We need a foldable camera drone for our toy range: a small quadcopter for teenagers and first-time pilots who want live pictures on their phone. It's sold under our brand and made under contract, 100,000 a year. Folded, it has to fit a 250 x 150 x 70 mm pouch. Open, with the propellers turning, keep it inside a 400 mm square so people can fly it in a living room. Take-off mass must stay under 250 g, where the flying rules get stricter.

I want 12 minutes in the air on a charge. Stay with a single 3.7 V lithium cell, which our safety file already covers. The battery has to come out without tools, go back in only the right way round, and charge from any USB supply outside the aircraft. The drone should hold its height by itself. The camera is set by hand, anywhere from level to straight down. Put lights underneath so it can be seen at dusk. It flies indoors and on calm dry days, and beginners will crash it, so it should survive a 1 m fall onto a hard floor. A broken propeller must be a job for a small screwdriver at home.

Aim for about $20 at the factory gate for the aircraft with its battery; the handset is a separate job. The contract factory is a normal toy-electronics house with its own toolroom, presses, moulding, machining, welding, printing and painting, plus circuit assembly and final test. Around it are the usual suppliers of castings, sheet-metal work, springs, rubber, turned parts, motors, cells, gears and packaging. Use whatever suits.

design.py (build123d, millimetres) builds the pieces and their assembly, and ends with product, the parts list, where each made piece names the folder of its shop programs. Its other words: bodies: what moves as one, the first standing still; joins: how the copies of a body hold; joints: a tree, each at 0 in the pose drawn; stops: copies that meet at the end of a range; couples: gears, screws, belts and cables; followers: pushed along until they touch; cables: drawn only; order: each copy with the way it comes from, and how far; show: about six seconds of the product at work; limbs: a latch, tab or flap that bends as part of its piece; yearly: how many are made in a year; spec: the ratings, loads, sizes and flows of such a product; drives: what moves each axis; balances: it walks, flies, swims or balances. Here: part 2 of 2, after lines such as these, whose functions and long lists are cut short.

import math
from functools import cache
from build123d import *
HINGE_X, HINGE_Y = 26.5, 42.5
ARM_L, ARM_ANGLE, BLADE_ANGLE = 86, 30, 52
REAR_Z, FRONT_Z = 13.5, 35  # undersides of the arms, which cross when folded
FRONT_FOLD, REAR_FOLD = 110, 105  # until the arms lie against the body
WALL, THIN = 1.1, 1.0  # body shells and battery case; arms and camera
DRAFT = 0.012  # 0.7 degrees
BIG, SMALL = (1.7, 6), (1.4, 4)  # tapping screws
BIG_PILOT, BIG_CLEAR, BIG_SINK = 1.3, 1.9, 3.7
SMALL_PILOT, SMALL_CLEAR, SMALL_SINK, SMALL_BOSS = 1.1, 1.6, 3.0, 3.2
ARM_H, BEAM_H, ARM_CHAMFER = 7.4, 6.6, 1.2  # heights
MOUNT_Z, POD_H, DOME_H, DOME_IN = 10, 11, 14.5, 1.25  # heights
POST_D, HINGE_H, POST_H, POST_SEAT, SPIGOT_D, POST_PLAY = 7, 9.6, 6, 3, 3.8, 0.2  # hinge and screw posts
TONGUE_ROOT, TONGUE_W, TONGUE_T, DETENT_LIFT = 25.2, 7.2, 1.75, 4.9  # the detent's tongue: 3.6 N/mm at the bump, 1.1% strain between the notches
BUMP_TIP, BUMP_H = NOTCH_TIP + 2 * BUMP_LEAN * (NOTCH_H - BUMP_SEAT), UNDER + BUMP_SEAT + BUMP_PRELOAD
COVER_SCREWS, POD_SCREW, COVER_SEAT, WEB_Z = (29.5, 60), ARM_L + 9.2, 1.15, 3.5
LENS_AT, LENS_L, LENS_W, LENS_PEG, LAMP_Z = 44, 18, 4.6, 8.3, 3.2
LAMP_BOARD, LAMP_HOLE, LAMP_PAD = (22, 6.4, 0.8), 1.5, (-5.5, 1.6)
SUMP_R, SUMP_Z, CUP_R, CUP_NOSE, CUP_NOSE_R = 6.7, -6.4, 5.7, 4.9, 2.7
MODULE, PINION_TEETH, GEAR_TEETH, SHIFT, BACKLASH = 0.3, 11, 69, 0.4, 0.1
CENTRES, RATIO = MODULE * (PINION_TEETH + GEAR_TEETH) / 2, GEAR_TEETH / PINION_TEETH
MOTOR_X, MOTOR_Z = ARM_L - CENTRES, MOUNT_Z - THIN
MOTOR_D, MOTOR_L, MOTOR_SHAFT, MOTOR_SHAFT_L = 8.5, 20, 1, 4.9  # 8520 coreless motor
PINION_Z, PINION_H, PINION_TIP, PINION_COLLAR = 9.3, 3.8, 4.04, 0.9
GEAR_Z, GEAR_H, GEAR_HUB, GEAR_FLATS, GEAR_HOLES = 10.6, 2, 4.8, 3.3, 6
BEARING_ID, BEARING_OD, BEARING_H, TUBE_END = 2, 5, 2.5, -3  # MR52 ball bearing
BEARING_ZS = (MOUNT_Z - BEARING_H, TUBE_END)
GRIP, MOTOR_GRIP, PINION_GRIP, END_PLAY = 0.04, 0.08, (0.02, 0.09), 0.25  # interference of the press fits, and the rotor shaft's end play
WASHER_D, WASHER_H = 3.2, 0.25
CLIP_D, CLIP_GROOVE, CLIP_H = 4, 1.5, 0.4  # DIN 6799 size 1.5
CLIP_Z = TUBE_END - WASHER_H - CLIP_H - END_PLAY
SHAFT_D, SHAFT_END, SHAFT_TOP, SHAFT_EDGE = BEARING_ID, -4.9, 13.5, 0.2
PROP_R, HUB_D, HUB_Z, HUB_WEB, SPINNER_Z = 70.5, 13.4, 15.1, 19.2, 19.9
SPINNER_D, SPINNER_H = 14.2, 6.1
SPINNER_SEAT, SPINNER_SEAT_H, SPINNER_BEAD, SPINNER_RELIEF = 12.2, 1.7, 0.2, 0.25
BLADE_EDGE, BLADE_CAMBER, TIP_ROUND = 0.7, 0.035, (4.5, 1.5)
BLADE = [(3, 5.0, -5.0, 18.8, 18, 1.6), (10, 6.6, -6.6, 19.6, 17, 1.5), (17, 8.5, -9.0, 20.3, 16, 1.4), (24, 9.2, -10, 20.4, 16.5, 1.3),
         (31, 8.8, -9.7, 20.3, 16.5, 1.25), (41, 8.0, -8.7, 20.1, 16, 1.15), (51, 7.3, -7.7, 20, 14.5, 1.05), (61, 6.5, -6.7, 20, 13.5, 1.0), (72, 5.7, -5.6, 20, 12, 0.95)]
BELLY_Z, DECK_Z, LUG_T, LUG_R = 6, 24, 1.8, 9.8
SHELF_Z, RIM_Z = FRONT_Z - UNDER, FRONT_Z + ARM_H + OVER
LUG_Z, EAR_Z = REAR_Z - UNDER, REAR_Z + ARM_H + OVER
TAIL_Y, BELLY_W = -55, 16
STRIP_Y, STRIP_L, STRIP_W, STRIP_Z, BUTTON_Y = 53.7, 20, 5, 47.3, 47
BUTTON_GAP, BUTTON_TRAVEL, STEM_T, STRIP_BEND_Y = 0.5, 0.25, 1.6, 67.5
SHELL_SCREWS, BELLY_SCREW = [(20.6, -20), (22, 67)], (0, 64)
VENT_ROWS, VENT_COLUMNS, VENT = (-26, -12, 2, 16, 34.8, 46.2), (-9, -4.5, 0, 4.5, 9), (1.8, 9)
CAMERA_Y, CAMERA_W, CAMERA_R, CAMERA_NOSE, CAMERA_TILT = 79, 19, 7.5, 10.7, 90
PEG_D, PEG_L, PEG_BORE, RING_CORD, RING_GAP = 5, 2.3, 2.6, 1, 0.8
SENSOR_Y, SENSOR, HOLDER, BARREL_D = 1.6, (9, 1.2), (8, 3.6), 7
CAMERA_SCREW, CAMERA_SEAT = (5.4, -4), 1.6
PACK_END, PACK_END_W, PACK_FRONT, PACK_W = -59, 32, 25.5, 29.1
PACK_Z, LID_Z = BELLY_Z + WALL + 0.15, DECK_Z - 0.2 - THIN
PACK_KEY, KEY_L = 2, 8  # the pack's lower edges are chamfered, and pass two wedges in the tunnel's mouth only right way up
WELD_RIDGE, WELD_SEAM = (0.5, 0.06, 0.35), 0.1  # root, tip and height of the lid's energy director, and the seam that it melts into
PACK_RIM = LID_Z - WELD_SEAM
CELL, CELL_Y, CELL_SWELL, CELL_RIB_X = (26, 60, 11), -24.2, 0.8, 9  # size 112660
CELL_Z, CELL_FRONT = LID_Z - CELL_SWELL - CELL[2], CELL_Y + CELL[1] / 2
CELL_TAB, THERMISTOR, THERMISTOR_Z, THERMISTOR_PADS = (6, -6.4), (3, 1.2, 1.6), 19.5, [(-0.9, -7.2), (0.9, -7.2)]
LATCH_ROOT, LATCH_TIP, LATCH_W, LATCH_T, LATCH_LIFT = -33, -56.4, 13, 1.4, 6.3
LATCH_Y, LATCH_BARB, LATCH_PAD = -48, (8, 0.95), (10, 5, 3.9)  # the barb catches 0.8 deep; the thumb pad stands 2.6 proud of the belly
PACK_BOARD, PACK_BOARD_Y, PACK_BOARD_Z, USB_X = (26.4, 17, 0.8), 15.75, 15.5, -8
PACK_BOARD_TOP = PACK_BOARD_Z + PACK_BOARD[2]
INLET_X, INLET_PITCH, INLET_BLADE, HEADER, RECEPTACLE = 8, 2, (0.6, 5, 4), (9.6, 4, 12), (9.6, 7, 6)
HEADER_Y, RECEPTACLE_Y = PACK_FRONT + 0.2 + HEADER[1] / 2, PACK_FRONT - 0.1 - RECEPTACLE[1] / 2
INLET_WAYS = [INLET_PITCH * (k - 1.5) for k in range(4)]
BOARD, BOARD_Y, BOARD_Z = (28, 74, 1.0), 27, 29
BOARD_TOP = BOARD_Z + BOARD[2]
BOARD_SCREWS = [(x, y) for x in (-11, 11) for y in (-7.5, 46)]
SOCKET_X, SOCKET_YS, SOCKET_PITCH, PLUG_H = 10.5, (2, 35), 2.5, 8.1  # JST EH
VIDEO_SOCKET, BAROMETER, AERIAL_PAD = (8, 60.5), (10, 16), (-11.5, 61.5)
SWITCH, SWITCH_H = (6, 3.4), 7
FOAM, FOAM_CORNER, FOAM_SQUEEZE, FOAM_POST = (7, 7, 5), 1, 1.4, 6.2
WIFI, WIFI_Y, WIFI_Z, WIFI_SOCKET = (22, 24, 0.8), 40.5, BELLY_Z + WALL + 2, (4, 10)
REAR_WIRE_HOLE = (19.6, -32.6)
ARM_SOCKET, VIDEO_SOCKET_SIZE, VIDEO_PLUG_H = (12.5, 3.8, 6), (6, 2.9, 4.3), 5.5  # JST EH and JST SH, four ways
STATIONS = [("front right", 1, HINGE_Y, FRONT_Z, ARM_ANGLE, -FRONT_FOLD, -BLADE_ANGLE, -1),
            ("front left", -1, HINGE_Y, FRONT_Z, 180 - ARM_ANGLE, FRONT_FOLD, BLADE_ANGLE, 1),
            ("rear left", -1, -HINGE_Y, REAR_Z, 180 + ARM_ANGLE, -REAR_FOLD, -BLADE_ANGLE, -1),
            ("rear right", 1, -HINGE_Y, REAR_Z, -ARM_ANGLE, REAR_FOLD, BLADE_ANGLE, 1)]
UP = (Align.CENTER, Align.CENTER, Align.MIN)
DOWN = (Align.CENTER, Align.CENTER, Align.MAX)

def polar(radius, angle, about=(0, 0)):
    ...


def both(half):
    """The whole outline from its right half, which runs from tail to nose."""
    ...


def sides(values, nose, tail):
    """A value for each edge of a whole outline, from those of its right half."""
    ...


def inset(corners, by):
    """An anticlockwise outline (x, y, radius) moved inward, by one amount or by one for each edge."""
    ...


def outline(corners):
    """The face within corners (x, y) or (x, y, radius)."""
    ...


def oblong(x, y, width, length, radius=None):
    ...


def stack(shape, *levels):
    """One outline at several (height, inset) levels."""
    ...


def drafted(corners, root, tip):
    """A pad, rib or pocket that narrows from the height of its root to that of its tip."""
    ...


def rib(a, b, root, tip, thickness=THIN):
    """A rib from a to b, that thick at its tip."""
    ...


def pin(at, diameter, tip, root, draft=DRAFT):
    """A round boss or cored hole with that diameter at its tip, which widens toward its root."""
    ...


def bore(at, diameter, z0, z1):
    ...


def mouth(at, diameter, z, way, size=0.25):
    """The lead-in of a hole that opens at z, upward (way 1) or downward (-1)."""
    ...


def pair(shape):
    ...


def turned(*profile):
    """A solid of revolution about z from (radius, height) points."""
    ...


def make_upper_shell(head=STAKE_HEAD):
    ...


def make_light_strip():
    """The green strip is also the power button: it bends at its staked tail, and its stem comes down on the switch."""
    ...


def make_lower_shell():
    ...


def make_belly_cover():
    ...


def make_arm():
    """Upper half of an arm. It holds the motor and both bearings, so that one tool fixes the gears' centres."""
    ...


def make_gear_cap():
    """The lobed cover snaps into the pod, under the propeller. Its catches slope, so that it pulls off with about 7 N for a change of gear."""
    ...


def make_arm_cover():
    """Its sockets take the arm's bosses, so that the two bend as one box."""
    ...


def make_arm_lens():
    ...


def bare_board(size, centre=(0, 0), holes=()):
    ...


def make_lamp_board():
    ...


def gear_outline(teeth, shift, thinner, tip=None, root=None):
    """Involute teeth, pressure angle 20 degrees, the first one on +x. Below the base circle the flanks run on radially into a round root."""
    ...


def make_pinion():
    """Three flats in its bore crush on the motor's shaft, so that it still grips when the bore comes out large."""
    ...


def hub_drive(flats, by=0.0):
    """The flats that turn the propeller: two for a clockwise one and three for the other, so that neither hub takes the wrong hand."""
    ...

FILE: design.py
@cache
def main_gear(flats):
    rim = MODULE * GEAR_TEETH / 2 - 1.5
    with BuildPart() as gear:
        extrude(gear_outline(GEAR_TEETH, -SHIFT, 0.7 * BACKLASH).moved(Pos(0, 0, GEAR_Z)), GEAR_H, dir=(0, 0, 1))
        add(pin((0, 0), 2 * rim, GEAR_Z + THIN, GEAR_Z + GEAR_H, 0.1), mode=Mode.SUBTRACT)
        add([pin((0, 0), GEAR_HUB, HUB_Z - 0.2, GEAR_Z + THIN), pin((0, 0), 3, MOUNT_Z, GEAR_Z, 0.6)])
        add(stack(lambda by: hub_drive(flats, by), (HUB_Z - 0.2, 0), (HUB_WEB - 0.3, 0.05), (HUB_WEB, 0.35)))
        add([bore((0, 0), BEARING_ID - GRIP, MOUNT_Z, SHAFT_TOP), bore((0, 0), BIG_PILOT, SHAFT_TOP, HUB_WEB), mouth((0, 0), BEARING_ID, MOUNT_Z, -1, 0.12)], mode=Mode.SUBTRACT)
        with PolarLocations(6, GEAR_HOLES):
            Cylinder(1.9, DOME_H, align=UP, mode=Mode.SUBTRACT)
    return gear.part


def make_main_gear_cw():
    return main_gear(2)


def make_main_gear_ccw():
    return main_gear(3)


def make_rotor_shaft():
    """Knurled where the gear is pressed on."""
    r, groove, edge = SHAFT_D / 2, CLIP_GROOVE / 2, SHAFT_EDGE
    with BuildPart() as shaft:
        with BuildSketch(Plane.XZ):
            Polygon((0, SHAFT_END), (r - edge, SHAFT_END), (r, SHAFT_END + edge), (r, CLIP_Z), (groove, CLIP_Z), (groove, CLIP_Z + CLIP_H + 0.05), (r, CLIP_Z + CLIP_H + 0.05),
                    (r, SHAFT_TOP - edge), (r - edge, SHAFT_TOP), (0, SHAFT_TOP), align=None)
        revolve(axis=Axis.Z)
    return shaft.part


# ================================================================ propeller and spinner
BEAD = [(SPINNER_SEAT / 2 - SPINNER_BEAD, 0), (SPINNER_SEAT / 2 - SPINNER_BEAD, 0.45), (SPINNER_SEAT / 2, 0.75)]  # radius and height of the spinner's snap


def blade_line(row, share, rise=0.0):
    """A point of a blade's section, from the trailing (0) to the leading edge (1)."""
    r, lead, trail, z, pitch, _ = row
    chord = lead - trail
    return r, trail + share * chord, z - (1 - share) * chord * math.tan(math.radians(pitch)) + 4 * share * (1 - share) * BLADE_CAMBER * chord + rise


def blade_section(row):
    skins = [[blade_line(row, share, side * thick / 2) for share, thick in ((0, BLADE_EDGE), (0.55, row[5]), (1, BLADE_EDGE + 0.1))] for side in (1, -1)]
    return Wire([*(Edge.make_three_point_arc(*skin) for skin in skins), *(Edge.make_line(skins[0][k], skins[1][k]) for k in (0, 2))])


def barb_grooves():
    return stack(oblong(0, 0, 4.6, HUB_D + 3), (HUB_Z, 0), (SPINNER_Z + SPINNER_SEAT_H, 0.35))


@cache
def propeller_ccw(flats):
    (_, lead, trail), seat = BLADE[-1][:3], BEAD[0][0]
    relieved = seat - SPINNER_RELIEF
    plan = [(0, -15), (PROP_R - 12, -15), (PROP_R + 0.2, trail + 0.2, 2 * TIP_ROUND[1]), (PROP_R, lead - 2.4, TIP_ROUND[0]), (PROP_R - 12, 17), (0, 17)]
    blade = Solid.make_loft([blade_section(row) for row in BLADE]) & stack(plan, (MOUNT_Z, 0), (SPINNER_Z + 5, 0))
    with BuildPart() as propeller:
        add([blade, blade.rotate(Axis.Z, 180)])
        add(pin((0, 0), HUB_D - 0.1, SPINNER_Z, HUB_Z))
        # the spinner's seat, relieved between its two barbs so that the spinner can go oval; the grooves free the barbs in the mould and take a fingernail
        add(barb_grooves() - pin((0, 0), 2 * seat - 0.12, HUB_Z, SPINNER_Z, 0.0125), mode=Mode.SUBTRACT)
        add(turned((0, 0), (relieved, 0), (relieved - 0.03, SPINNER_SEAT_H), (0, SPINNER_SEAT_H)).moved(Pos(0, 0, SPINNER_Z)))
        add(turned((0, 0), *BEAD, (SPINNER_SEAT / 2, 1), (seat - 0.1, SPINNER_SEAT_H - 0.2), (0, SPINNER_SEAT_H - 0.2)).moved(Pos(0, 0, SPINNER_Z)) & barb_grooves())
        # the hub is cored from both ends
        add([pin((0, 0), HUB_D - 2.6, HUB_WEB, HUB_Z) & drafted(oblong(0, 0, HUB_D, 2 * (seat - WALL)), HUB_Z, HUB_WEB), pin((0, 0), 2 * (relieved - WALL), HUB_WEB + THIN, SPINNER_Z + SPINNER_SEAT_H)], mode=Mode.SUBTRACT)
        add(pin((0, 0), GEAR_HUB + 2 * THIN, HUB_Z, HUB_WEB))
        add([stack(lambda by: hub_drive(flats, by), (HUB_Z, -0.05), (HUB_WEB, 0)), bore((0, 0), BIG_CLEAR, HUB_WEB, HUB_WEB + THIN), mouth((0, 0), BIG_CLEAR, HUB_WEB, -1)], mode=Mode.SUBTRACT)
    return propeller.part


def make_propeller_ccw():
    return propeller_ccw(3)


def make_propeller_cw():
    with BuildPart() as propeller:
        add(propeller_ccw(2).mirror(Plane.XZ))
    return propeller.part


def make_spinner():
    r, seat, roof = SPINNER_D / 2, SPINNER_SEAT / 2, SPINNER_H - WALL
    with BuildPart() as spinner:
        with BuildSketch(Plane.XZ):
            with BuildLine():
                Polyline((seat, SPINNER_SEAT_H), *BEAD[:0:-1], (BEAD[0][0], 0.2), (BEAD[0][0] + 0.15, 0), (r, 0), (r, 1.5))
                Bezier((r, 1.5), (r, 3), (0.25 * r, SPINNER_H), (0, SPINNER_H))
                Line((0, SPINNER_H), (0, roof))
                Bezier((0, roof), (0.25 * seat, roof), (seat, SPINNER_SEAT_H + 0.7), (seat, SPINNER_SEAT_H))
            make_face()
        revolve(axis=Axis.Z)
    return spinner.part


# ================================================================ camera
def housing_body(wall=0.0):
    """The upper half of the camera, or what lies that far inside it."""
    profile = [(-CAMERA_R, -4), (CAMERA_NOSE + 4 * DRAFT, -4), (CAMERA_NOSE - CAMERA_R * DRAFT, CAMERA_R, 2.6), (-CAMERA_R, CAMERA_R, CAMERA_R)]
    side, edge, inner = CAMERA_W / 2 - 1.1 * wall + 0.1, 1.1 - wall / 2, 1.1 * wall
    across = Plane.YZ * stack(profile, (-side, inner + edge), (edge - side, inner), (side - edge, inner), (side, inner + edge))
    return across & drafted(oblong(0, 0, CAMERA_W - 2 * inner, 4 * CAMERA_NOSE), 0, CAMERA_R + 1)


def lens_hole():
    return Solid.make_cylinder(BARREL_D / 2 + 0.08, 2.6, Plane((0, CAMERA_NOSE - 1.5, 0), z_dir=(0, 1, 0)))


def pegs(diameter):
    """Both pegs of the camera, or their bores."""
    start = CAMERA_W / 2 - (THIN / 2 if diameter == PEG_D else 2 * THIN)
    return pair(Solid.make_cylinder(diameter / 2, CAMERA_W / 2 + PEG_L - start, Plane((start, 0, 0), z_dir=(1, 0, 0))))


def make_camera_housing():
    """Two like halves, each with a screw that goes into the other. They part through the hollow pegs, so that the plugged lead is laid in. The inside is."""
    clear, pilot, sensor_front = CAMERA_SCREW, (-CAMERA_SCREW[0], CAMERA_SCREW[1]), SENSOR_Y + SENSOR[1]
    with BuildPart() as inside:
        for x in (-2.9, 2.9):
            add([rib((x, sensor_front + 0.1), (x, CAMERA_NOSE), CAMERA_R, HOLDER[0] / 2 + 0.05), rib((x, 0.2), (x, SENSOR_Y - 0.05), CAMERA_R, 2.5)])
        add([pin(clear, SMALL_SINK + 2.2, -1, CAMERA_R), drafted(oblong(clear[0] + 1.1, clear[1] - 1.1, 6, 6), CAMERA_R, -1)])
        add([pin(pilot, SMALL_BOSS, THIN - CAMERA_SEAT, CAMERA_R), rib(pilot, (pilot[0], -CAMERA_R), CAMERA_R, -1, 2.4)])
    with BuildPart() as half:
        add(housing_body())
        add([peg.split(Plane.XY) for peg in pegs(PEG_D)])
        add(housing_body(THIN) - inside.part, mode=Mode.SUBTRACT)
        add(pin(pilot, SMALL_BOSS, THIN - CAMERA_SEAT, 0))
        add([pin(clear, SMALL_SINK, CAMERA_SEAT, CAMERA_R), bore(clear, SMALL_CLEAR, 0, CAMERA_SEAT), bore(clear, SMALL_BOSS + 0.2, 0, CAMERA_SEAT - THIN)], mode=Mode.SUBTRACT)
        add([pin(pilot, SMALL_PILOT - 0.05, SMALL[1] - CAMERA_SEAT + 0.8, THIN - CAMERA_SEAT), lens_hole(), *pegs(PEG_BORE)], mode=Mode.SUBTRACT)
    return half.part


# ================================================================ battery pack
def pack_outline(by=0.0):
    step = TAIL_Y - 0.3
    return outline(inset(both([(PACK_END_W / 2, PACK_END, 1.3), (PACK_END_W / 2, step), (PACK_W / 2, step), (PACK_W / 2, PACK_FRONT, 1.6)]), by))


def keyed(by, flanks):
    """Insets of the pack's outline, with one of their own for its long flanks."""
    return sides([by, by, flanks], by, by)


def pack_notches():
    """They take a USB Micro-B socket and the blade receptacle."""
    return [stack(oblong(x, PACK_FRONT, width, 4), (PACK_BOARD_TOP - below, 0), (LID_Z, -0.3)) for x, width, below in ((USB_X, 8.4, 0.4), (INLET_X, RECEPTACLE[0] + 0.1, 0.15))]


def pack_room():
    return stack(pack_outline, (PACK_Z + THIN, keyed(THIN + 0.5, PACK_KEY + 0.65)), (PACK_Z + PACK_KEY + 0.45, WALL + 0.15), (LID_Z, WALL))


@cache
def make_battery_case():
    """It carries cell and board, which are soldered together from above before the lid goes on. All but its end is."""
    floor, wall, bulkhead = PACK_Z + THIN, PACK_W / 2 - 0.6, PACK_BOARD_Y - PACK_BOARD[1] / 2 - 0.7
    (pad_w, pad_l, pad_h), (barb_w, barb_h) = LATCH_PAD, LATCH_BARB
    pad = oblong(0, LATCH_TIP + pad_l / 2 + 0.05, pad_w, pad_l - 0.1, 1)
    with BuildPart() as ribs:
        # the cell's bed and its rear stops, the bulkhead between cell and board, and the board's ledges
        add([*pair(rib((CELL_RIB_X, PACK_END), (CELL_RIB_X, bulkhead), floor - 0.1, CELL_Z, WALL + 0.15)), *(rib((-CELL_RIB_X, y), (CELL_RIB_X, y), floor - 0.1, CELL_Z, WALL) for y in (-28, -11))])
        add(pair(rib((CELL_RIB_X, PACK_END), (CELL_RIB_X, CELL_Y - CELL[1] / 2 - 0.2), CELL_Z, CELL_Z + 6, WALL)))
        add(rib((-wall, bulkhead), (wall, bulkhead), floor - 0.1, LID_Z - 2, WALL) - stack(oblong(0, bulkhead, 2 * (wall - 4.5), 4), (PACK_BOARD_TOP, 0), (LID_Z, -0.2)))
        add([half for y in (PACK_BOARD_Y - 4, PACK_BOARD_Y + 6) for half in pair(rib((wall - 2, y), (wall, y), floor - 0.1, PACK_BOARD_Z, WALL))])
    with BuildPart() as case:
        add(stack(pack_outline, (PACK_Z, keyed(0.95, PACK_KEY + 0.15)), (PACK_Z + 0.8, keyed(0.18, PACK_KEY - 0.65)), (PACK_Z + PACK_KEY, 0.16), (PACK_RIM, 0)))
        add([pack_room() - ribs.part, *pack_notches()], mode=Mode.SUBTRACT)
        with BuildSketch(Plane.XY.offset(PACK_Z)):
            with Locations((0, LATCH_ROOT)):
                Rectangle(LATCH_W + 2, LATCH_ROOT - LATCH_TIP + 1, align=(Align.CENTER, Align.MAX))
                Rectangle(LATCH_W, LATCH_ROOT - LATCH_TIP, align=(Align.CENTER, Align.MAX), mode=Mode.SUBTRACT)
            with Locations([(x, PACK_BOARD_Y) for x in VENT_COLUMNS]):  # air for the charger
                SlotOverall(VENT[1], VENT[0], rotation=90)
        extrude(amount=THIN, mode=Mode.SUBTRACT)
        with BuildSketch(Plane.YZ):  # the tongue is thicker than the floor, and runs out into it
            Polygon((LATCH_TIP, floor), (LATCH_ROOT + 4, floor), (LATCH_ROOT + 2, PACK_Z + LATCH_T), (LATCH_TIP, PACK_Z + LATCH_T), align=None)
        extrude(amount=LATCH_W / 2, both=True)
        with BuildSketch(Plane.YZ):  # barb
            Polygon((LATCH_Y, PACK_Z), (LATCH_Y, PACK_Z - barb_h), (LATCH_Y + 0.5, PACK_Z - barb_h), (LATCH_Y + 3.5, PACK_Z), align=None)
        extrude(amount=barb_w / 2, both=True)
        add(stack(pad, (PACK_Z, 0), (PACK_Z - pad_h + 0.5, 0.1), (PACK_Z - pad_h, 0.5)))
        add(stack(pad, (PACK_Z + LATCH_T, WALL), (PACK_Z - pad_h + WALL, WALL + 0.15)), mode=Mode.SUBTRACT)
    return case.part


def make_battery_lid():
    """Its energy director is drawn as moulded, and reaches into the case's rim by what melts. All but its end is."""
    stop_z = PACK_Z + LATCH_T + (LATCH_ROOT - LATCH_TIP) * math.tan(math.radians(LATCH_LIFT))
    root, tip, height = WELD_RIDGE
    outer, inner = (stack(pack_outline, (LID_Z, (WALL + way * root) / 2), (LID_Z - height, (WALL + way * tip) / 2)) for way in (-1, 1))
    with BuildPart() as lid:
        add(stack(pack_outline, (LID_Z, 0), (LID_Z + THIN - 0.4, 0), (LID_Z + THIN, 0.4)))
        add(outer.cut(inner, *pack_notches()).solids())
        # tongues that set it in the case, close the notches and keep the board down
        add(rib((-PACK_END_W / 2 + 1.25, PACK_END + 1.75), (PACK_END_W / 2 - 1.25, PACK_END + 1.75), LID_Z, LID_Z - 1.5))
        add(rib((USB_X - 4.2, PACK_FRONT - 0.6), (USB_X + 4.2, PACK_FRONT - 0.6), LID_Z, PACK_BOARD_TOP + 3.2, 0.95))
        add(rib((INLET_X - 4.8, PACK_FRONT - 0.6), (INLET_X + 4.8, PACK_FRONT - 0.6), LID_Z, PACK_BOARD_TOP + RECEPTACLE[2] + 0.15, 0.95))
        add(pair(rib((PACK_BOARD[0] / 2 - 2, PACK_BOARD_Y - 7.4), (PACK_BOARD[0] / 2 + 0.1, PACK_BOARD_Y - 7.4), LID_Z, PACK_BOARD_TOP + 0.15)))
        add(rib((0, PACK_END + 1.6), (0, LATCH_TIP + 1.2), LID_Z, stop_z, 1.3))  # stops the latch short of the cell
        with BuildSketch(Plane.XY.offset(LID_Z)):  # air for the charger, and a sight of its lamp
            with Locations([(x, PACK_BOARD_Y + 1.5) for x in VENT_COLUMNS[:3]]):
                SlotOverall(VENT[1], VENT[0], rotation=90)
        extrude(amount=THIN, mode=Mode.SUBTRACT)
    return lid.part


def make_battery_board():
    return bare_board(PACK_BOARD)


def make_main_board():
    return bare_board(BOARD, (0, BOARD_Y), [(at, SMALL_CLEAR) for at in BOARD_SCREWS])


def make_barometer_foam():
    # Its adhesive side is stuck to the canopy's tube, which presses its dry, open cells onto the barometer. It is drawn at its free thickness
    with BuildPart() as foam:
        with BuildSketch():
            RectangleRounded(FOAM[0], FOAM[1], FOAM_CORNER)
        extrude(amount=FOAM[2])
    return foam.part


# ================================================================ bought parts
# Windings, balls, springs, contacts and threads are left out of them
def make_screw(diameter, length):
    head, height = round(1.9 * diameter, 1), 0.83 * diameter
    with BuildPart() as screw:
        add(turned((0, -length), (0.1 * diameter, -length), (diameter / 2, 0.8 * diameter - length), (diameter / 2, 0), (head / 2, 0), (head / 2, 0.58 * height), (0.35 * head, height), (0, height)))
        with Locations((0, 0, height)):
            for angle in (0, 90):
                Box(0.55 * head, 0.12 * head, 0.5 * height, rotation=(0, 0, angle), align=DOWN, mode=Mode.SUBTRACT)
    return screw.part


def make_ring(inner, outer, height):
    with BuildPart() as ring:
        Cylinder(outer / 2, height, align=UP)
        Cylinder(inner / 2, height, align=UP, mode=Mode.SUBTRACT)
    return ring.part


def make_clip():
    with BuildPart() as clip:
        add(make_ring(CLIP_GROOVE, CLIP_D, CLIP_H))
        Box(CLIP_D, 0.85 * CLIP_GROOVE, CLIP_H, align=(Align.MIN, Align.CENTER, Align.MIN), mode=Mode.SUBTRACT)
    return clip.part


def make_motor():
    with BuildPart() as can:
        Cylinder(MOTOR_D / 2, MOTOR_L, align=DOWN)
        chamfer(can.edges().filter_by(GeomType.CIRCLE), 0.3)
        Cylinder(MOTOR_SHAFT / 2 + 0.02, MOTOR_L - 2, align=DOWN, mode=Mode.SUBTRACT)
        with Locations((0, 0, -2.5)):
            Cylinder(MOTOR_D / 2 - 0.6, MOTOR_L - 6, align=DOWN, mode=Mode.SUBTRACT)
    return can.part


def make_motor_rotor():
    with BuildPart() as rotor:
        add(bore((0, 0), MOTOR_SHAFT, 2.2 - MOTOR_L, MOTOR_SHAFT_L))
        add(bore((0, 0), MOTOR_D - 1.6, 3.6 - MOTOR_L, -2.6))
    return rotor.part


def make_friction_ring():
    with BuildPart() as ring:
        Torus((PEG_D + RING_CORD) / 2, RING_CORD / 2)
    return ring.part


def make_camera_module():
    """Looks along z."""
    front = CAMERA_NOSE - 0.1
    with BuildPart() as module:
        with Locations((0, 0, SENSOR_Y)):
            Box(SENSOR[0], SENSOR[0], SENSOR[1], align=UP)
            Box(HOLDER[0], HOLDER[0], SENSOR[1] + HOLDER[1], align=UP)
        add(bore((0, 0), BARREL_D, SENSOR_Y, front))
        add(pin((0, 0), 2.5, front - 0.8, front, 1.8), mode=Mode.SUBTRACT)
    return module.part


def make_video_module():
    with BuildPart() as module:
        Box(*WIFI, align=UP)
        with Locations((0, -2, 0)):
            Box(16, 14, 2.8, align=UP)
        add([make_socket(*VIDEO_SOCKET_SIZE).moved(place) for place in wifi_sockets()])
    return module.part


def wifi_sockets():
    """For the camera's lead and the main board's; both are reached through the deck."""
    return [Location((side * WIFI_SOCKET[0], WIFI_SOCKET[1], WIFI[2]), (0, 0, 90)) for side in (-1, 1)]


def inlet_blades(y, z):
    return [Solid.make_box(*INLET_BLADE, Plane((x - INLET_BLADE[0] / 2, y - INLET_BLADE[1], z))) for x in INLET_WAYS]


def make_battery_header():
    """It hangs under the main board, with its blades toward the tail."""
    with BuildPart() as header:
        Box(*HEADER, align=DOWN)
        add(inlet_blades(-HEADER[1] / 2, 0.6 - HEADER[2]))
    return header.part


def make_battery_receptacle():
    """Each of its four forks grips a blade from both sides."""
    with BuildPart() as receptacle:
        Box(*RECEPTACLE, align=UP)
        with Locations([(x, RECEPTACLE[1] / 2, RECEPTACLE[2]) for x in INLET_WAYS]):
            Box(INLET_BLADE[0], 2 * INLET_BLADE[1] + 0.6, RECEPTACLE[2] - 0.8, align=DOWN, mode=Mode.SUBTRACT)
            Box(1, 1, RECEPTACLE[2] - 0.8, rotation=(0, 0, 45), align=DOWN, mode=Mode.SUBTRACT)
    return receptacle.part


def make_cell():
    with BuildPart() as cell:
        Box(*CELL, align=UP)
        fillet(cell.edges().filter_by(Axis.Y), 2)
    return cell.part


def make_thermistor():
    with BuildPart() as bead:
        Box(*THERMISTOR, align=(Align.CENTER, Align.MIN, Align.CENTER))
        fillet(bead.edges().filter_by(Axis.X).group_by(Axis.Y)[-1], 0.6)
    return bead.part


def make_socket(length, width, height):
    with BuildPart() as socket:
        Box(width, length, height, align=UP)
        with Locations((0, 0, 1.5)):
            Box(width - 1, length - 1, height, align=UP, mode=Mode.SUBTRACT)
            Box(width, length / 3, height, align=(Align.MIN, Align.CENTER, Align.MIN), mode=Mode.SUBTRACT)  # keyway
    return socket.part


def make_plug(length, width, height, top):
    with BuildPart() as plug:
        with Locations((0, 0, 1.5)):
            Box(width - 1, length - 1 + GRIP, height - 1.5, align=UP)
            Box(width / 2, length / 3 - 0.2, height - 1.5, align=(Align.MIN, Align.CENTER, Align.MIN))
        with Locations((0, 0, height)):
            Box(width, length, top - height, align=UP)
    return plug.part


def make_switch():
    with BuildPart() as switch:
        Box(SWITCH[0], SWITCH[0], SWITCH[1], align=UP)
        add(bore((0, 0), 3.6, 1.5 - BUTTON_TRAVEL, SWITCH[1]), mode=Mode.SUBTRACT)
    return switch.part


def make_switch_plunger():
    with BuildPart() as plunger:
        add(bore((0, 0), 3.5, 1.5, SWITCH_H))
    return plunger.part


# ================================================================ assembly
def shift(x=0.0, y=0.0, z=0.0):
    return Location((x, y, z))


def spin(angle):
    return Location((0, 0, 0), (0, 0, angle))


OVERTURNED = Location((0, 0, 0), (180, 0, 0))
ARMS = [shift(side * HINGE_X, y, z) * spin(direction) for _, side, y, z, direction, *_ in STATIONS]
ROTORS = [arm * shift(ARM_L) * spin(s[6] - s[4]) for arm, s in zip(ARMS, STATIONS)]
MOTORS = [arm * shift(MOTOR_X) * spin((180 / PINION_TEETH - (s[6] - s[4] - 180) * RATIO) % 360) for arm, s in zip(ARMS, STATIONS)]
SOCKETS = [shift(s[1] * SOCKET_X, SOCKET_YS[s[2] > 0], BOARD_TOP) * spin(90 + 90 * s[1]) for s in STATIONS]
VIDEO = shift(*VIDEO_SOCKET, BOARD_TOP) * spin(90)
CAMERA = shift(0, CAMERA_Y, DECK_Z)
HOUSINGS = [CAMERA, CAMERA * Location((0, 0, 0), (0, 180, 0))]
WIFI_PLUGS = [shift(0, WIFI_Y, WIFI_Z) * place for place in wifi_sockets()]
SHELL_SEATS = [*((side * x, y, FRONT_Z + POST_SEAT) for x, y in ((HINGE_X, HINGE_Y), *SHELL_SCREWS) for side in (1, -1)),
               *((side * HINGE_X, -HINGE_Y, REAR_Z + POST_SEAT) for side in (1, -1)), (*BELLY_SCREW, DECK_Z - POST_H + POST_SEAT)]

if __name__ == "__main__":
    arm, arm_cover, lens, lamp_board, cap = make_arm(), make_arm_cover(), make_arm_lens(), make_lamp_board(), make_gear_cap()
    motor, motor_rotor, pinion, shaft = make_motor(), make_motor_rotor(), make_pinion(), make_rotor_shaft()
    gear_cw, gear_ccw = make_main_gear_cw(), make_main_gear_ccw()
    outer_ring, inner_ring = make_ring(3.6, BEARING_OD, BEARING_H), make_ring(BEARING_ID, 3.4, BEARING_H)
    washer, clip, spinner = make_ring(BEARING_ID + 0.1, WASHER_D, WASHER_H), make_clip(), make_spinner()
    clockwise, anticlockwise = make_propeller_cw(), make_propeller_ccw()
    big_screw, small_screw = make_screw(*BIG), make_screw(*SMALL)
    housing, ring, video_plug = make_camera_housing(), make_friction_ring(), make_plug(*VIDEO_SOCKET_SIZE, VIDEO_PLUG_H)
    socket, plug = make_socket(*ARM_SOCKET), make_plug(*ARM_SOCKET, PLUG_H)
    assembly = Compound(children=[
        shift() * make_belly_cover(),  # Belly cover-1
        shift() * make_lower_shell(),  # Lower shell-1
        shift() * make_upper_shell(),  # Upper shell-1
        shift() * make_light_strip(),  # Light strip-1
        *[shift(*seat) * OVERTURNED * big_screw for seat in SHELL_SEATS],  # Shell screw
        shift(z=BOARD_Z) * make_main_board(),  # Main board-1
        *[shift(*at, BOARD_TOP) * small_screw for at in BOARD_SCREWS],  # Board screw
        shift(INLET_X, HEADER_Y, BOARD_Z) * make_battery_header(),  # Battery header-1
        shift(*BAROMETER, BOARD_TOP) * make_barometer_foam(),  # Barometer foam-1
        shift(0, BUTTON_Y, BOARD_TOP) * make_switch(),  # Power switch-1
        shift(0, BUTTON_Y, BOARD_TOP) * make_switch_plunger(),  # Switch plunger-1
        *[place * socket for place in SOCKETS],  # Arm socket
        *[place * plug for place in SOCKETS],  # Arm plug
        VIDEO * make_socket(*VIDEO_SOCKET_SIZE),  # Video socket-1
        *[place * video_plug for place in (VIDEO, *WIFI_PLUGS)],  # Video plug
        shift(0, WIFI_Y, WIFI_Z) * make_video_module(),  # Video module-1
        *[place * housing for place in HOUSINGS],  # Camera housing
        CAMERA * Location(Plane((0, 0, 0), x_dir=(1, 0, 0), z_dir=(0, 1, 0))) * make_camera_module(),  # Camera module-1
        *[place * shift(*CAMERA_SCREW, CAMERA_SEAT) * small_screw for place in HOUSINGS],  # Camera screw
        *[place * Location(((CAMERA_W + RING_GAP) / 2, 0, 0), (0, 90, 0)) * ring for place in HOUSINGS],  # Friction ring
        shift() * make_battery_case(),  # Battery case-1
        shift() * make_battery_lid(),  # Battery lid-1
        shift(0, CELL_Y, CELL_Z) * make_cell(),  # Cell-1
        shift(0, CELL_FRONT, THERMISTOR_Z) * make_thermistor(),  # Thermistor-1
        shift(0, PACK_BOARD_Y, PACK_BOARD_Z) * make_battery_board(),  # Battery board-1
        shift(INLET_X, RECEPTACLE_Y, PACK_BOARD_TOP) * make_battery_receptacle(),  # Battery receptacle-1
        *[place * arm for place in ARMS],  # Arm
        *[place * arm_cover for place in ARMS],  # Arm cover
        *[place * lens for place in ARMS],  # Arm lens
        *[place * shift(LENS_AT, 0, LAMP_Z + LAMP_BOARD[2]) * OVERTURNED * lamp_board for place in ARMS],  # Lamp board
        *[place * shift(s, 0, COVER_SEAT) * OVERTURNED * small_screw for place in ARMS for s in (*COVER_SCREWS, POD_SCREW)],  # Arm screw
        *[place * cap for place in ARMS],  # Gear cap
        *[place * shift(MOTOR_X, 0, MOTOR_Z) * motor for place in ARMS[0::2]],  # Motor CCW
        *[place * shift(MOTOR_X, 0, MOTOR_Z) * motor for place in ARMS[1::2]],  # Motor CW
        *[place * shift(z=MOTOR_Z) * motor_rotor for place in MOTORS[0::2]],  # Motor rotor CCW
        *[place * shift(z=MOTOR_Z) * motor_rotor for place in MOTORS[1::2]],  # Motor rotor CW
        *[place * shift(z=PINION_Z) * pinion for place in MOTORS],  # Pinion
        *[place * gear_cw for place in ROTORS[0::2]],  # Main gear CW
        *[place * gear_ccw for place in ROTORS[1::2]],  # Main gear CCW

        *[place * shaft for place in ROTORS],  # Rotor shaft
        *[place * shift(ARM_L, 0, z) * outer_ring for place in ARMS for z in BEARING_ZS],  # Bearing outer ring
        *[place * shift(z=z) * inner_ring for place in ROTORS for z in BEARING_ZS],  # Bearing inner ring
        *[place * shift(z=CLIP_Z + CLIP_H) * washer for place in ROTORS],  # Thrust washer
        *[place * shift(z=CLIP_Z) * clip for place in ROTORS],  # Shaft clip
        *[place * clockwise for place in ROTORS[0::2]],  # Propeller CW
        *[place * anticlockwise for place in ROTORS[1::2]],  # Propeller CCW
        *[place * shift(z=HUB_WEB + THIN) * big_screw for place in ROTORS],  # Propeller screw
        *[place * shift(z=SPINNER_Z) * spinner for place in ROTORS],  # Spinner
    ])


# ================================================================ product
def point(place, x=0.0, y=0.0, z=0.0):
    return [round(v, 3) for v in (place * shift(x, y, z)).position]


def way(place, x, y, z):
    return [round(a - b, 3) for a, b in zip(point(place, x, y, z), point(place))]


def copies(name, first, last=None):
    return [f"{name}-{n}" for n in range(first, (last or first) + 1)]


def made(name, material, finish, **more):
    return {name: {"folder": name.lower().replace(" ", "_"), "material": material, "finish": finish, **more}}


def put(names, come=None, travel=30):
    return {"put": names if isinstance(names, list) else [names], **({"from": come, "travel": travel} if come else {})}


GREY, BLACK = "#4b4b4d plastic", "#161617 plastic"
ABOVE, BELOW = [0, 0, 1], [0, 0, -1]
MOTOR_NAME = "8520 coreless brushed motor 3.7 V 8 W, 8.5 x 20, 59000 rpm free, 0.35 ohm, 1.1 mNm"
MOTOR_LEADS = {"CW": ("red", "blue"), "CCW": ("white", "black")}  # plus and minus of the two kinds, each timed for its own direction
BEARING_NAME, SWITCH_NAME = "ball bearing MR52ZZ 2 x 5 x 2.5", "tact switch 6 x 6 x 7 with return spring, 1.6 N"
# A propeller lifts 0.39 N and takes 4.9 mN m at 4900 rpm. With the gears at 90%, and 41 milliohms in the pack, the aircraft hovers at 5200 rpm on 1.8 A a motor;
# full throttle gives 6500 rpm, 2.8 A and 1.5 times its weight on a full cell, and 1.3 times at half charge.
ROTOR_RATED, ROTOR_PEAK, ROTOR_RPM = 0.006, 0.009, 6500  # N m after the gears at 2 A and at the limit of 2.8 A, and top speed under load
FRONT_STOW, REAR_STOW = ARM_ANGLE + BLADE_ANGLE, 23 - ARM_ANGLE - BLADE_ANGLE  # turns of the right-hand propellers that lay their blades along the folded body
BUTTON_TILT = round(math.degrees((BUTTON_GAP + BUTTON_TRAVEL) / (STRIP_BEND_Y - BUTTON_Y + STEM_T / 2)), 1)
MOTOR_WIRE, LAMP_WIRE = 1.1, 0.7  # AWG 22 with a thin wall and AWG 30, over the insulation
pieces = {
    **made("Upper shell", "ABS", GREY), **made("Lower shell", "ABS", GREY), **made("Belly cover", "ABS", GREY),
    **made("Light strip", "PC", "#86b283 plastic"),
    **made("Arm", "ABS", GREY), **made("Arm cover", "ABS", GREY), **made("Arm lens", "PC", "clear"), **made("Gear cap", "ABS", GREY),
    **made("Pinion", "acetal (POM)", "white plastic"), **made("Main gear CW", "acetal (POM)", "white plastic"), **made("Main gear CCW", "acetal (POM)", "white plastic"),
    **made("Rotor shaft", "stainless steel 304", "stainless steel"),
    **made("Propeller CW", "PP", "#454547 plastic"), **made("Propeller CCW", "PP", "#454547 plastic"), **made("Spinner", "PP", "#dcdcde plastic"),
    **made("Camera housing", "ABS", "#b8b8ba plastic"), **made("Battery case", "ABS", BLACK), **made("Battery lid", "ABS", BLACK),
    **made("Main board", "FR4", "green"), **made("Battery board", "FR4", "green"), **made("Lamp board", "FR4", "green"),
    **made("Barometer foam", "foam", "black foam"),
    "Shell screw": {"bought": "TAPPING 1.7x6"}, "Propeller screw": {"bought": "TAPPING 1.7x6"},
    "Arm screw": {"bought": "TAPPING 1.4x4"}, "Board screw": {"bought": "TAPPING 1.4x4"}, "Camera screw": {"bought": "TAPPING 1.4x4"},
    "Shaft clip": {"bought": "DIN6799 1.5"}, "Friction ring": {"bought": "ORING 5x1"},
    "Thrust washer": {"bought": "shim washer 2.1 x 3.2 x 0.25", "material": "steel", "finish": "steel"},
    **{f"Motor {hand}": {"bought": f"{MOTOR_NAME}, {hand}", "material": "steel", "finish": "nickel", "grams": 4.3} for hand in MOTOR_LEADS},
    **{f"Motor rotor {hand}": {"bought": f"{MOTOR_NAME}, {hand}", "material": "steel", "finish": "steel", "grams": 0.8} for hand in MOTOR_LEADS},
    "Bearing outer ring": {"bought": BEARING_NAME, "material": "steel", "finish": "steel", "grams": 0.12},
    "Bearing inner ring": {"bought": BEARING_NAME, "material": "steel", "finish": "steel", "grams": 0.07},
    "Cell": {"bought": "lithium polymer pouch cell 3.7 V 1.8 Ah, 10 C (18 A), 11 x 26 x 60", "finish": "aluminium", "grams": 35},
    "Battery header": {"bought": "blade battery connector, right-angle header, 4 ways, 2 mm pitch, 7 A a blade, gold on nickel", "material": "PA6", "finish": "black plastic", "grams": 0.9},
    "Battery receptacle": {"bought": "blade battery connector, receptacle, 4 ways, 2 mm pitch, 7 A a blade, gold on nickel", "material": "PA6", "finish": "black plastic", "grams": 0.6},
    "Thermistor": {"bought": "NTC thermistor 100 kohm, epoxy bead with leads", "finish": "black plastic", "grams": 0.02},
    "Camera module": {"bought": "USB camera module 2048 x 1152 with lens and four-core lead, 3.3 V 0.3 W", "finish": "black plastic", "grams": 0.8},
    "Video module": {"bought": "Wi-Fi video transmitter module 2.4 GHz, 3.7 V 0.8 W", "finish": "#1d3f8c plastic", "grams": 2.2},
    "Power switch": {"bought": SWITCH_NAME, "finish": "steel", "grams": 0.15},
    "Switch plunger": {"bought": SWITCH_NAME, "finish": "black plastic", "grams": 0.03},
    "Arm socket": {"bought": "JST EH socket B4B-EH-A, 4 ways, 3 A", "material": "PA6", "finish": "white plastic", "grams": 0.2},
    "Arm plug": {"bought": "JST EH plug EHR-4, 4 ways, 3 A", "material": "PA6", "finish": "white plastic", "grams": 0.15},
    "Video socket": {"bought": "JST SH socket BM04B-SRSS-TB, 4 ways", "material": "PA6", "finish": "white plastic", "grams": 0.08},
    "Video plug": {"bought": "JST SH plug SHR-04V-S, 4 ways", "material": "PA6", "finish": "white plastic", "grams": 0.04},
}
bodies = {"body": ["Belly cover-1"], "camera": [*copies("Camera housing", 1, 2), "Camera module-1", *copies("Camera screw", 1, 2), *copies("Friction ring", 1, 2)],
          "battery": ["Battery case-1", "Battery lid-1", "Cell-1", "Thermistor-1", "Battery board-1", "Battery receptacle-1"], "plunger": ["Switch plunger-1"]}
joins = [["Light strip-1", "Upper shell-1", "stake"], ["Battery lid-1", "Battery case-1", "weld"],  # heat-staked; welded by ultrasound
         ["Cell-1", "Battery case-1", "glue"], ["Thermistor-1", "Cell-1", "glue"], ["Video module-1", "Belly cover-1", "glue"], ["Barometer foam-1", "Upper shell-1", "glue"],  # adhesive tape
         ["Video plug-1", "Video socket-1", "press"], *([plug, "Video module-1", "press"] for plug in copies("Video plug", 2, 3)),  # plugs hold by their contacts and a friction lock
         ["Battery receptacle-1", "Battery board-1", "solder"], *([name, "Main board-1", "solder"] for name in ("Battery header-1", *copies("Arm socket", 1, 4), "Video socket-1", "Power switch-1"))]
joints = [
    {"name": "camera tilt", "type": "hinge", "on": "body", "moves": "camera", "at": point(CAMERA), "axis": [-1, 0, 0], "range": [0, CAMERA_TILT], "holds_by": ["Friction ring-1", "Belly cover-1"]},
    {"name": "battery", "type": "slide", "on": "body", "moves": "battery", "at": [0, TAIL_Y, (PACK_Z + LID_Z) / 2], "axis": [0, -1, 0], "range": [0, 82], "comes_out": True,
     "after": {"battery latch": LATCH_LIFT}, "holds_by": ["battery latch", "Belly cover-1"]},
    {"name": "power switch", "type": "slide", "on": "body", "moves": "plunger", "at": [0, BUTTON_Y, BOARD_TOP + SWITCH[1]], "axis": BELOW, "range": [0, BUTTON_TRAVEL], "holds_by": ["Switch plunger-1", "Power switch-1"]},
]
stops = [{"joint": "power switch", "at": BUTTON_TRAVEL, "between": ["Switch plunger-1", "Power switch-1"]},
         {"joint": "camera tilt", "at": 0, "between": ["Camera housing-1", "Lower shell-1"]}, {"joint": "camera tilt", "at": CAMERA_TILT, "between": ["Camera housing-2", "Belly cover-1"]}]
limbs = [{"name": "battery latch", "of": "Battery case-1", "box": [[-LATCH_W / 2 - 0.4, LATCH_TIP - 0.5, PACK_Z - LATCH_PAD[2] - 0.5], [LATCH_W / 2 + 0.4, LATCH_ROOT, PACK_Z + LATCH_T + 0.2]],
          "at": [0, LATCH_ROOT, PACK_Z + LATCH_T / 2], "axis": [-1, 0, 0], "range": [0, LATCH_LIFT]},
         {"name": "power button", "of": "Light strip-1", "box": [[-STRIP_W, STRIP_Y - STRIP_L, BOARD_TOP], [STRIP_W, STRIP_BEND_Y, RIM_Z + 12]],
          "at": [0, STRIP_BEND_Y, STRIP_Z - WALL / 2], "axis": [1, 0, 0], "range": [0, BUTTON_TILT]}]
followers = [{"joint": "power switch", "between": ["Switch plunger-1", "power button"], "toward": -1}]
couples, drives, arm_groups, cables = [], [], [], []


def arm_wire(n, lane, plug_way, start, colour):
    """One of an arm's four wires: from its start along the arm, round the hinge tube, up through the slot in a slack loop, and to its way of the plug."""
    name, side, hinge_y, base, _, fold, *_ = STATIONS[n]
    place, hand, outer, lamp = ARMS[n], math.copysign(1, fold), lane % 2, lane // 2
    radius, level, rise = 5.45 + 1.1 * outer, 2.5 + 1.1 * lamp, 226 - 20 * lamp
    round_root = lambda r, angle, z, sense: [point(place, *polar(r, hand * angle), z), way(place, *polar(sense, hand * (angle + 90)), 0)]
    along = lambda s: [point(place, s, hand * (4.2 + 1.1 * outer), level), way(place, -1, 0, 0)]
    through = [[f"{name} arm", point(place, x, hand * y, z), way(place, u, hand * v, w)] for (x, y, z), (u, v, w) in start]
    through += [[f"{name} arm", *leg] for leg in (*([] if lamp else [along(59)]), along(27), along(11), *(round_root(radius, a, level, 1) for a in (56, 95, 135, rise - 40)))]
    through.append(["body", point(place, *polar(radius, hand * rise), 6.3), ABOVE])
    plug_y = SOCKET_YS[hinge_y > 0] + side * SOCKET_PITCH * (plug_way - 2.5)
    if hinge_y > 0:
        x, y, _ = through[-1][1]
        through.append(["body", [(x + side * SOCKET_X) / 2, (3 * y + plug_y) / 4, RIM_Z + 3.4], [side * SOCKET_X - x, plug_y - y, 0]])
    else:
        ring = 5.45 + 1.1 * outer + 2 * (1 - lamp)
        x = side * (REAR_WIRE_HOLE[0] + 1.5 - 1.1 * (ring - 5.45))
        through += [["body", *round_root(ring, 178, EAR_Z + 1.5 - base, -1)], ["body", [x, REAR_WIRE_HOLE[1], DECK_Z + 0.5], [0, 1, 1.1]],
                    ["body", [x - side * 4.8, -21, 33], [0, 1, 0.7]], ["body", [x - side * 8.8, plug_y - 5, BOARD_TOP + PLUG_H + 4.5], [0, 1, 0]]]
    through.append(["body", [side * SOCKET_X, plug_y, BOARD_TOP + PLUG_H], BELOW])
    return {"d": LAMP_WIRE if lamp else MOTOR_WIRE, "finish": f"{colour} plastic", "through": through}


for n, (place, (name, side, hinge_y, base, direction, fold, blade, sense)) in enumerate(zip(ARMS, STATIONS)):
    k, front = n + 1, hinge_y > 0
    own = lambda *names: [f"{piece}-{k}" for piece in names]
    propeller, wheel = (f"{piece} {'CCW' if sense > 0 else 'CW'}-{n // 2 + 1}" for piece in ("Propeller", "Main gear"))
    hand = "CW" if sense > 0 else "CCW"  # a motor turns against its propeller
    can, armature = (f"{piece} {hand}-{n // 2 + 1}" for piece in ("Motor", "Motor rotor"))
    outer, inner, screws = copies("Bearing outer ring", 2 * k - 1, 2 * k), copies("Bearing inner ring", 2 * k - 1, 2 * k), copies("Arm screw", 3 * k - 2, 3 * k)
    seat = "Lower shell-1" if front else "Belly cover-1"
    partner = name.replace("rear", "front")
    stowed = {f"{partner} rotor": side * FRONT_STOW} if front else {f"{partner} rotor": side * FRONT_STOW, f"{partner} fold": -side * FRONT_FOLD, f"{name} rotor": side * REAR_STOW}
    bodies[f"{name} arm"] = [*own("Arm", "Arm cover", "Arm lens", "Lamp board", "Gear cap"), can, *outer, *screws]
    bodies[f"{name} rotor"] = [wheel, *own("Rotor shaft", "Thrust washer", "Shaft clip", "Propeller screw", "Spinner"), propeller, *inner]
    bodies[f"{name} motor"] = [armature, *own("Pinion")]
    joins += [[can, *own("Arm"), "press"], [*own("Pinion"), armature, "press"], [wheel, *own("Rotor shaft"), "press"], *([ring, *own("Arm"), "press"] for ring in outer),
              [*own("Spinner"), propeller, "snap"], [*own("Gear cap", "Arm"), "snap"], [*own("Shaft clip", "Rotor shaft"), "snap"],
              *([ring, *own("Rotor shaft"), "press"] for ring in inner),  # a line-to-line fit that is pushed by hand; the clip takes the thrust
              [*own("Arm plug", "Arm socket"), "press"]]  # a friction lock
    joints += [{"name": f"{name} fold", "type": "hinge", "on": "body", "moves": f"{name} arm", "at": point(place, z=ARM_H / 2), "axis": ABOVE, "range": sorted([0, fold]),
                "after": stowed, "holds_by": [f"{name} detent", seat]},
               {"name": f"{name} rotor", "type": "hinge", "on": f"{name} arm", "moves": f"{name} rotor", "at": point(place, ARM_L, 0, MOUNT_Z), "axis": ABOVE},
               {"name": f"{name} motor", "type": "hinge", "on": f"{name} arm", "moves": f"{name} motor", "at": point(place, MOTOR_X, 0, MOTOR_Z), "axis": ABOVE}]
    stops += [{"joint": f"{name} fold", "at": at, "between": [*own("Arm"), seat]} for at in (0, fold)]
    limbs.append({"name": f"{name} detent", "of": f"Arm cover-{k}", "box": [[2, -TONGUE_W / 2 - 0.4, -BUMP_H - 0.5], [TONGUE_ROOT, TONGUE_W / 2 + 0.4, TONGUE_T + 0.1]],
                  "at": point(place, TONGUE_ROOT, 0, TONGUE_T / 2), "axis": way(place, 0, 1, 0), "range": [0, DETENT_LIFT]})
    followers.append({"joint": f"{name} detent", "between": [f"{name} detent", seat], "toward": -1})
    couples.append({"follows": f"{name} motor", "drive": f"{name} rotor", "ratio": -RATIO, "between": [*own("Pinion"), wheel]})
    drives.append({"joint": f"{name} rotor", "by": [can, armature], "rated": ROTOR_RATED, "peak": ROTOR_PEAK, "speed": 6 * ROTOR_RPM, "brake": False})
    arm_groups += [
        {"group": f"{name} motor", "steps": [put([can, armature]), put(own("Pinion"), ABOVE)]},
        {"group": f"{name} spindle", "steps": [put(own("Rotor shaft")), put(wheel, ABOVE)]},
        {"group": f"{name} cover", "steps": [put(own("Arm cover")), put(own("Arm lens"), ABOVE), put(own("Lamp board"), ABOVE)]},
        {"group": f"{name} arm", "steps": [put(own("Arm")), put([outer[0], inner[0]], ABOVE), put([outer[1], inner[1]], BELOW), put(f"@{name} motor", BELOW),
                                           put(f"@{name} spindle", ABOVE), put(own("Thrust washer"), BELOW), put(own("Shaft clip"), way(ROTORS[n], -1, 0, 0)),
                                           put(own("Gear cap"), ABOVE), put(f"@{name} cover", BELOW), put(screws, BELOW)]}]
    for lane, colour in enumerate(MOTOR_LEADS[hand]):
        y, end, rise = MOTOR_WIRE * (lane - 0.5), MOTOR_Z - MOTOR_L, MOTOR_X - CUP_NOSE - 0.25
        cables.append(arm_wire(n, lane, lane + 1, [((MOTOR_X - 1, y, end - 0.2), (-1, 0, -0.4)), ((rise + 1.5, y, end - 0.8), (-1, 0, 0)), ((rise, y, end + 0.9), (0, 0, 1)),
                                         ((rise, y, -0.8), (0, 0, 1)), ((rise - 3.4, y + 2.2, 2.9), (-1, 0.8, 0))], colour))
    for plug_way, colour, pad_y in ((3, "yellow", -LAMP_PAD[1]), (4, "green", LAMP_PAD[1])):  # plus and minus: the lamp board lies the same way in every arm
        y = pad_y * math.copysign(1, fold)
        lane = 2 + (y > 0)
        cables.append(arm_wire(n, lane, plug_way, [((LENS_AT + LAMP_PAD[0], y, LAMP_Z + LAMP_BOARD[2] + 0.2), (-1, 0.1, 0.7)), ((LENS_AT - 10, 1.1 * lane + 0.8, 4.8), (-1, 0.5, 0))], colour))

# Supply:
#   +BATT  cell 3.7 V, 6 A in hover and 11.6 A at most: cell tabs, 15 A fuse and protection on the battery board, two 7 A blades for each pole, main board.
#   +VSW   3.7 V, 0.4 A: from +BATT through the transistor that the power button latches; feeds the regulator, the lamps and the video module.
#   +3V0   3.0 V, 60 mA: regulator; feeds controller, inertial sensor, barometer and radio.
#   Motors: +BATT through the stop transistor, 5 milliohms at most, and one low-side transistor with a shunt each, on ways 1 and 2 of the arm's 3 A plug. Each takes 1.8 A in hover and 2.8 A at full throttle;
#   the controller reads the shunts, holds each motor to 2.8 A and stops all four when one is blocked. Arm lamps: +VSW and the lamp transistor, on ways 3 and 4.
#   Video module: +VSW, ground and a serial pair in a four-core lead with a plug at each end. Camera: 3.3 V and USB from the video module, in a plugged lead through the left-hand peg.
#   Charger: USB 5 V, 0.5 A in at most and 0.55 A out, with the pack out of the aircraft; its thermistor has two leads. The two aerials end free.
#   The stop transistor conducts only while a watchdog outside the controller receives its pulses, and a press of the power button opens it directly, until the next start;
#   the motors' gates are pulled down whenever the controller is off.
lead_x, lead_z, lead_y = BELLY_W - 2, (DECK_Z + WALL + BOARD_Z) / 2, BOARD_Y + BOARD[1] / 2 + 4.3
camera_plug, module_plug = (point(place, z=VIDEO_PLUG_H) for place in WIFI_PLUGS)
cables += [
    {"d": 1.2, "finish": "#b5772a plastic", "through": [["camera", [0, CAMERA_Y + SENSOR_Y, DECK_Z], [-1, -0.7, 0]], ["camera", [-6, CAMERA_Y + 0.2, DECK_Z], [-1, 0, 0]], ["camera", [-CAMERA_W / 2, CAMERA_Y + 0.2, DECK_Z + 0.2], [-1, 0, 0]],
                                                         ["body", [-lead_x, CAMERA_Y - 3.2, DECK_Z - 2.6], [0, -1, -0.7]], ["body", [-lead_x + 1.5, 66, 19], [0.3, -1, 0]],
                                                         ["body", [camera_plug[0] - 1.5, camera_plug[1] + 5, camera_plug[2] + 5], [0.5, -1, 0]], ["body", camera_plug, BELOW]]},
    {"d": 1.2, "finish": "black plastic", "through": [["body", module_plug, ABOVE], ["body", [module_plug[0], module_plug[1] + 0.5, DECK_Z - 3], ABOVE], ["body", [module_plug[0] + 1, module_plug[1] + 7, lead_z], [0.2, 1, 0]],
                                                       ["body", [VIDEO_SOCKET[0] - 0.5, lead_y - 4, lead_z], [0.1, 1, 0]], ["body", [VIDEO_SOCKET[0], lead_y, lead_z + 4], ABOVE], ["body", [VIDEO_SOCKET[0], lead_y, BOARD_TOP + VIDEO_PLUG_H], ABOVE],
                                                       ["body", [VIDEO_SOCKET[0], (lead_y + VIDEO_SOCKET[1]) / 2, BOARD_TOP + VIDEO_PLUG_H + 4], [0, -1, 0]], ["body", [*VIDEO_SOCKET, BOARD_TOP + VIDEO_PLUG_H], BELOW]]},
    {"d": 0.8, "finish": "grey plastic", "through": [["body", [9.5, WIFI_Y - 7, WIFI_Z + WIFI[2]], ABOVE], ["body", [11, WIFI_Y - 2, 17], [0, 1, 0]], ["body", [11, WIFI_Y + 21, 17], [0, 1, 0]]]},  # video aerial
    {"d": 0.6, "finish": "white plastic", "through": [["body", [*AERIAL_PAD, BOARD_TOP], ABOVE], ["body", [AERIAL_PAD[0], AERIAL_PAD[1] + 5, 36], [0, 1, 0]], ["body", [-6, 80, 37], [1, 0.3, 0]], ["body", [1, 81, 37], [1, 0, 0]]]},  # radio aerial
    *({"d": 1.0, "finish": f"{colour} plastic", "through": [["battery", [side * CELL_TAB[0], CELL_FRONT, PACK_BOARD_TOP + 1.3], [0, 1, 0]], ["battery", [side * CELL_TAB[0], PACK_BOARD_Y + CELL_TAB[1], PACK_BOARD_TOP + 0.3], [0, 1, -0.5]]]}
      for side, colour in ((-1, "red"), (1, "black"))),  # the cell's flat tabs
    *({"d": 0.4, "finish": "black plastic", "through": [["battery", [x, CELL_FRONT + THERMISTOR[1], THERMISTOR_Z], [0, 1, -0.3]], ["battery", [x, PACK_BOARD_Y + y, PACK_BOARD_TOP], BELOW]]} for x, y in THERMISTOR_PADS),
]

# The lower shell starts on its back in a nest: rear arms and camera are laid in with their wires in view, and their plugs drop through the deck's windows.
# The belly cover closes over them. Turned right way up, every socket is open from above.
order = [
    *arm_groups,
    {"group": "camera", "steps": [put("Camera housing-2"), put("Camera module-1", ABOVE), put("Camera housing-1", ABOVE), put("Camera screw-1", ABOVE), put("Camera screw-2", BELOW),
                                  put("Friction ring-1", [1, 0, 0]), put("Friction ring-2", [-1, 0, 0])]},
    {"group": "main board", "steps": [put("Main board-1"), put(["Power switch-1", "Switch plunger-1"], ABOVE), put([*copies("Arm socket", 1, 4), "Video socket-1"], ABOVE), put("Battery header-1", BELOW)]},
    {"group": "canopy", "steps": [put("Upper shell-1"), put("Light strip-1", BELOW), put("Barometer foam-1", BELOW)]},
    {"group": "belly", "steps": [put("Belly cover-1"), put("Video module-1", ABOVE)]},
    {"group": "pack board", "steps": [put("Battery board-1"), put("Battery receptacle-1", ABOVE)]},
    {"group": "cell", "steps": [put("Cell-1"), put("Thermistor-1", [0, 1, 0])]},
    {"group": "battery", "steps": [put("Battery case-1"), put("@pack board", ABOVE), put("@cell", ABOVE), put("Battery lid-1", ABOVE)]},
    put("Lower shell-1"), put("@camera", BELOW), put("@rear left arm", BELOW), put("@rear right arm", BELOW), put("@belly", BELOW, 40), put(copies("Shell screw", 7, 9), BELOW),
    put(copies("Video plug", 2, 3), ABOVE, 40), put("@main board", ABOVE, 40), put(copies("Board screw", 1, 4), ABOVE), put("@front right arm", ABOVE, 40), put("@front left arm", ABOVE, 40),
    put([*copies("Arm plug", 1, 4), "Video plug-1"], ABOVE), put("@canopy", ABOVE), put(copies("Shell screw", 1, 6), BELOW, 45),
    put([*copies("Propeller CW", 1, 2), *copies("Propeller CCW", 1, 2)], ABOVE), put(copies("Propeller screw", 1, 4), ABOVE), put(copies("Spinner", 1, 4), ABOVE),
    put("@battery", [0, -1, 0], 85),
]
flying = lambda turns: {f"{s[0]} rotor": s[7] * 360 * turns for s in STATIONS}
stowing = {f"{s[0]} rotor": s[7] * 1440 + s[1] * (FRONT_STOW if s[2] > 0 else REAR_STOW) for s in STATIONS}
folding = lambda stations, share: {f"{s[0]} fold": share * s[5] for s in stations}

product = {
    "name": "Folding camera quadcopter drone (toy)", "yearly": 100000,
    "pieces": pieces, "bodies": bodies, "joins": joins, "joints": joints, "stops": stops, "limbs": limbs, "followers": followers, "couples": couples, "drives": drives,
    "balances": True, "cables": cables, "order": order,
    "show": [{"move": {"power button": BUTTON_TILT}, "seconds": 0.2}, {"move": {"power button": 0}, "light": True, "seconds": 0.2},
             {"move": {**flying(3), "camera tilt": CAMERA_TILT}, "seconds": 2, "steady": True}, {"move": {**stowing, "camera tilt": 0}, "seconds": 0.9},
             {"move": folding(STATIONS[:2], 1), "seconds": 0.8}, {"move": folding(STATIONS[2:], 1), "seconds": 0.8},
             {"move": folding(STATIONS[2:], 0), "seconds": 0.7}, {"move": folding(STATIONS[:2], 0), "seconds": 0.7}],
    "spec": {"size": [295, 290, 60], "volts": 3.7, "run_hours": 0.2, "use": "toy",
             "watts": 42,  # at full throttle; 22 in hover
             "grams": 160},
}
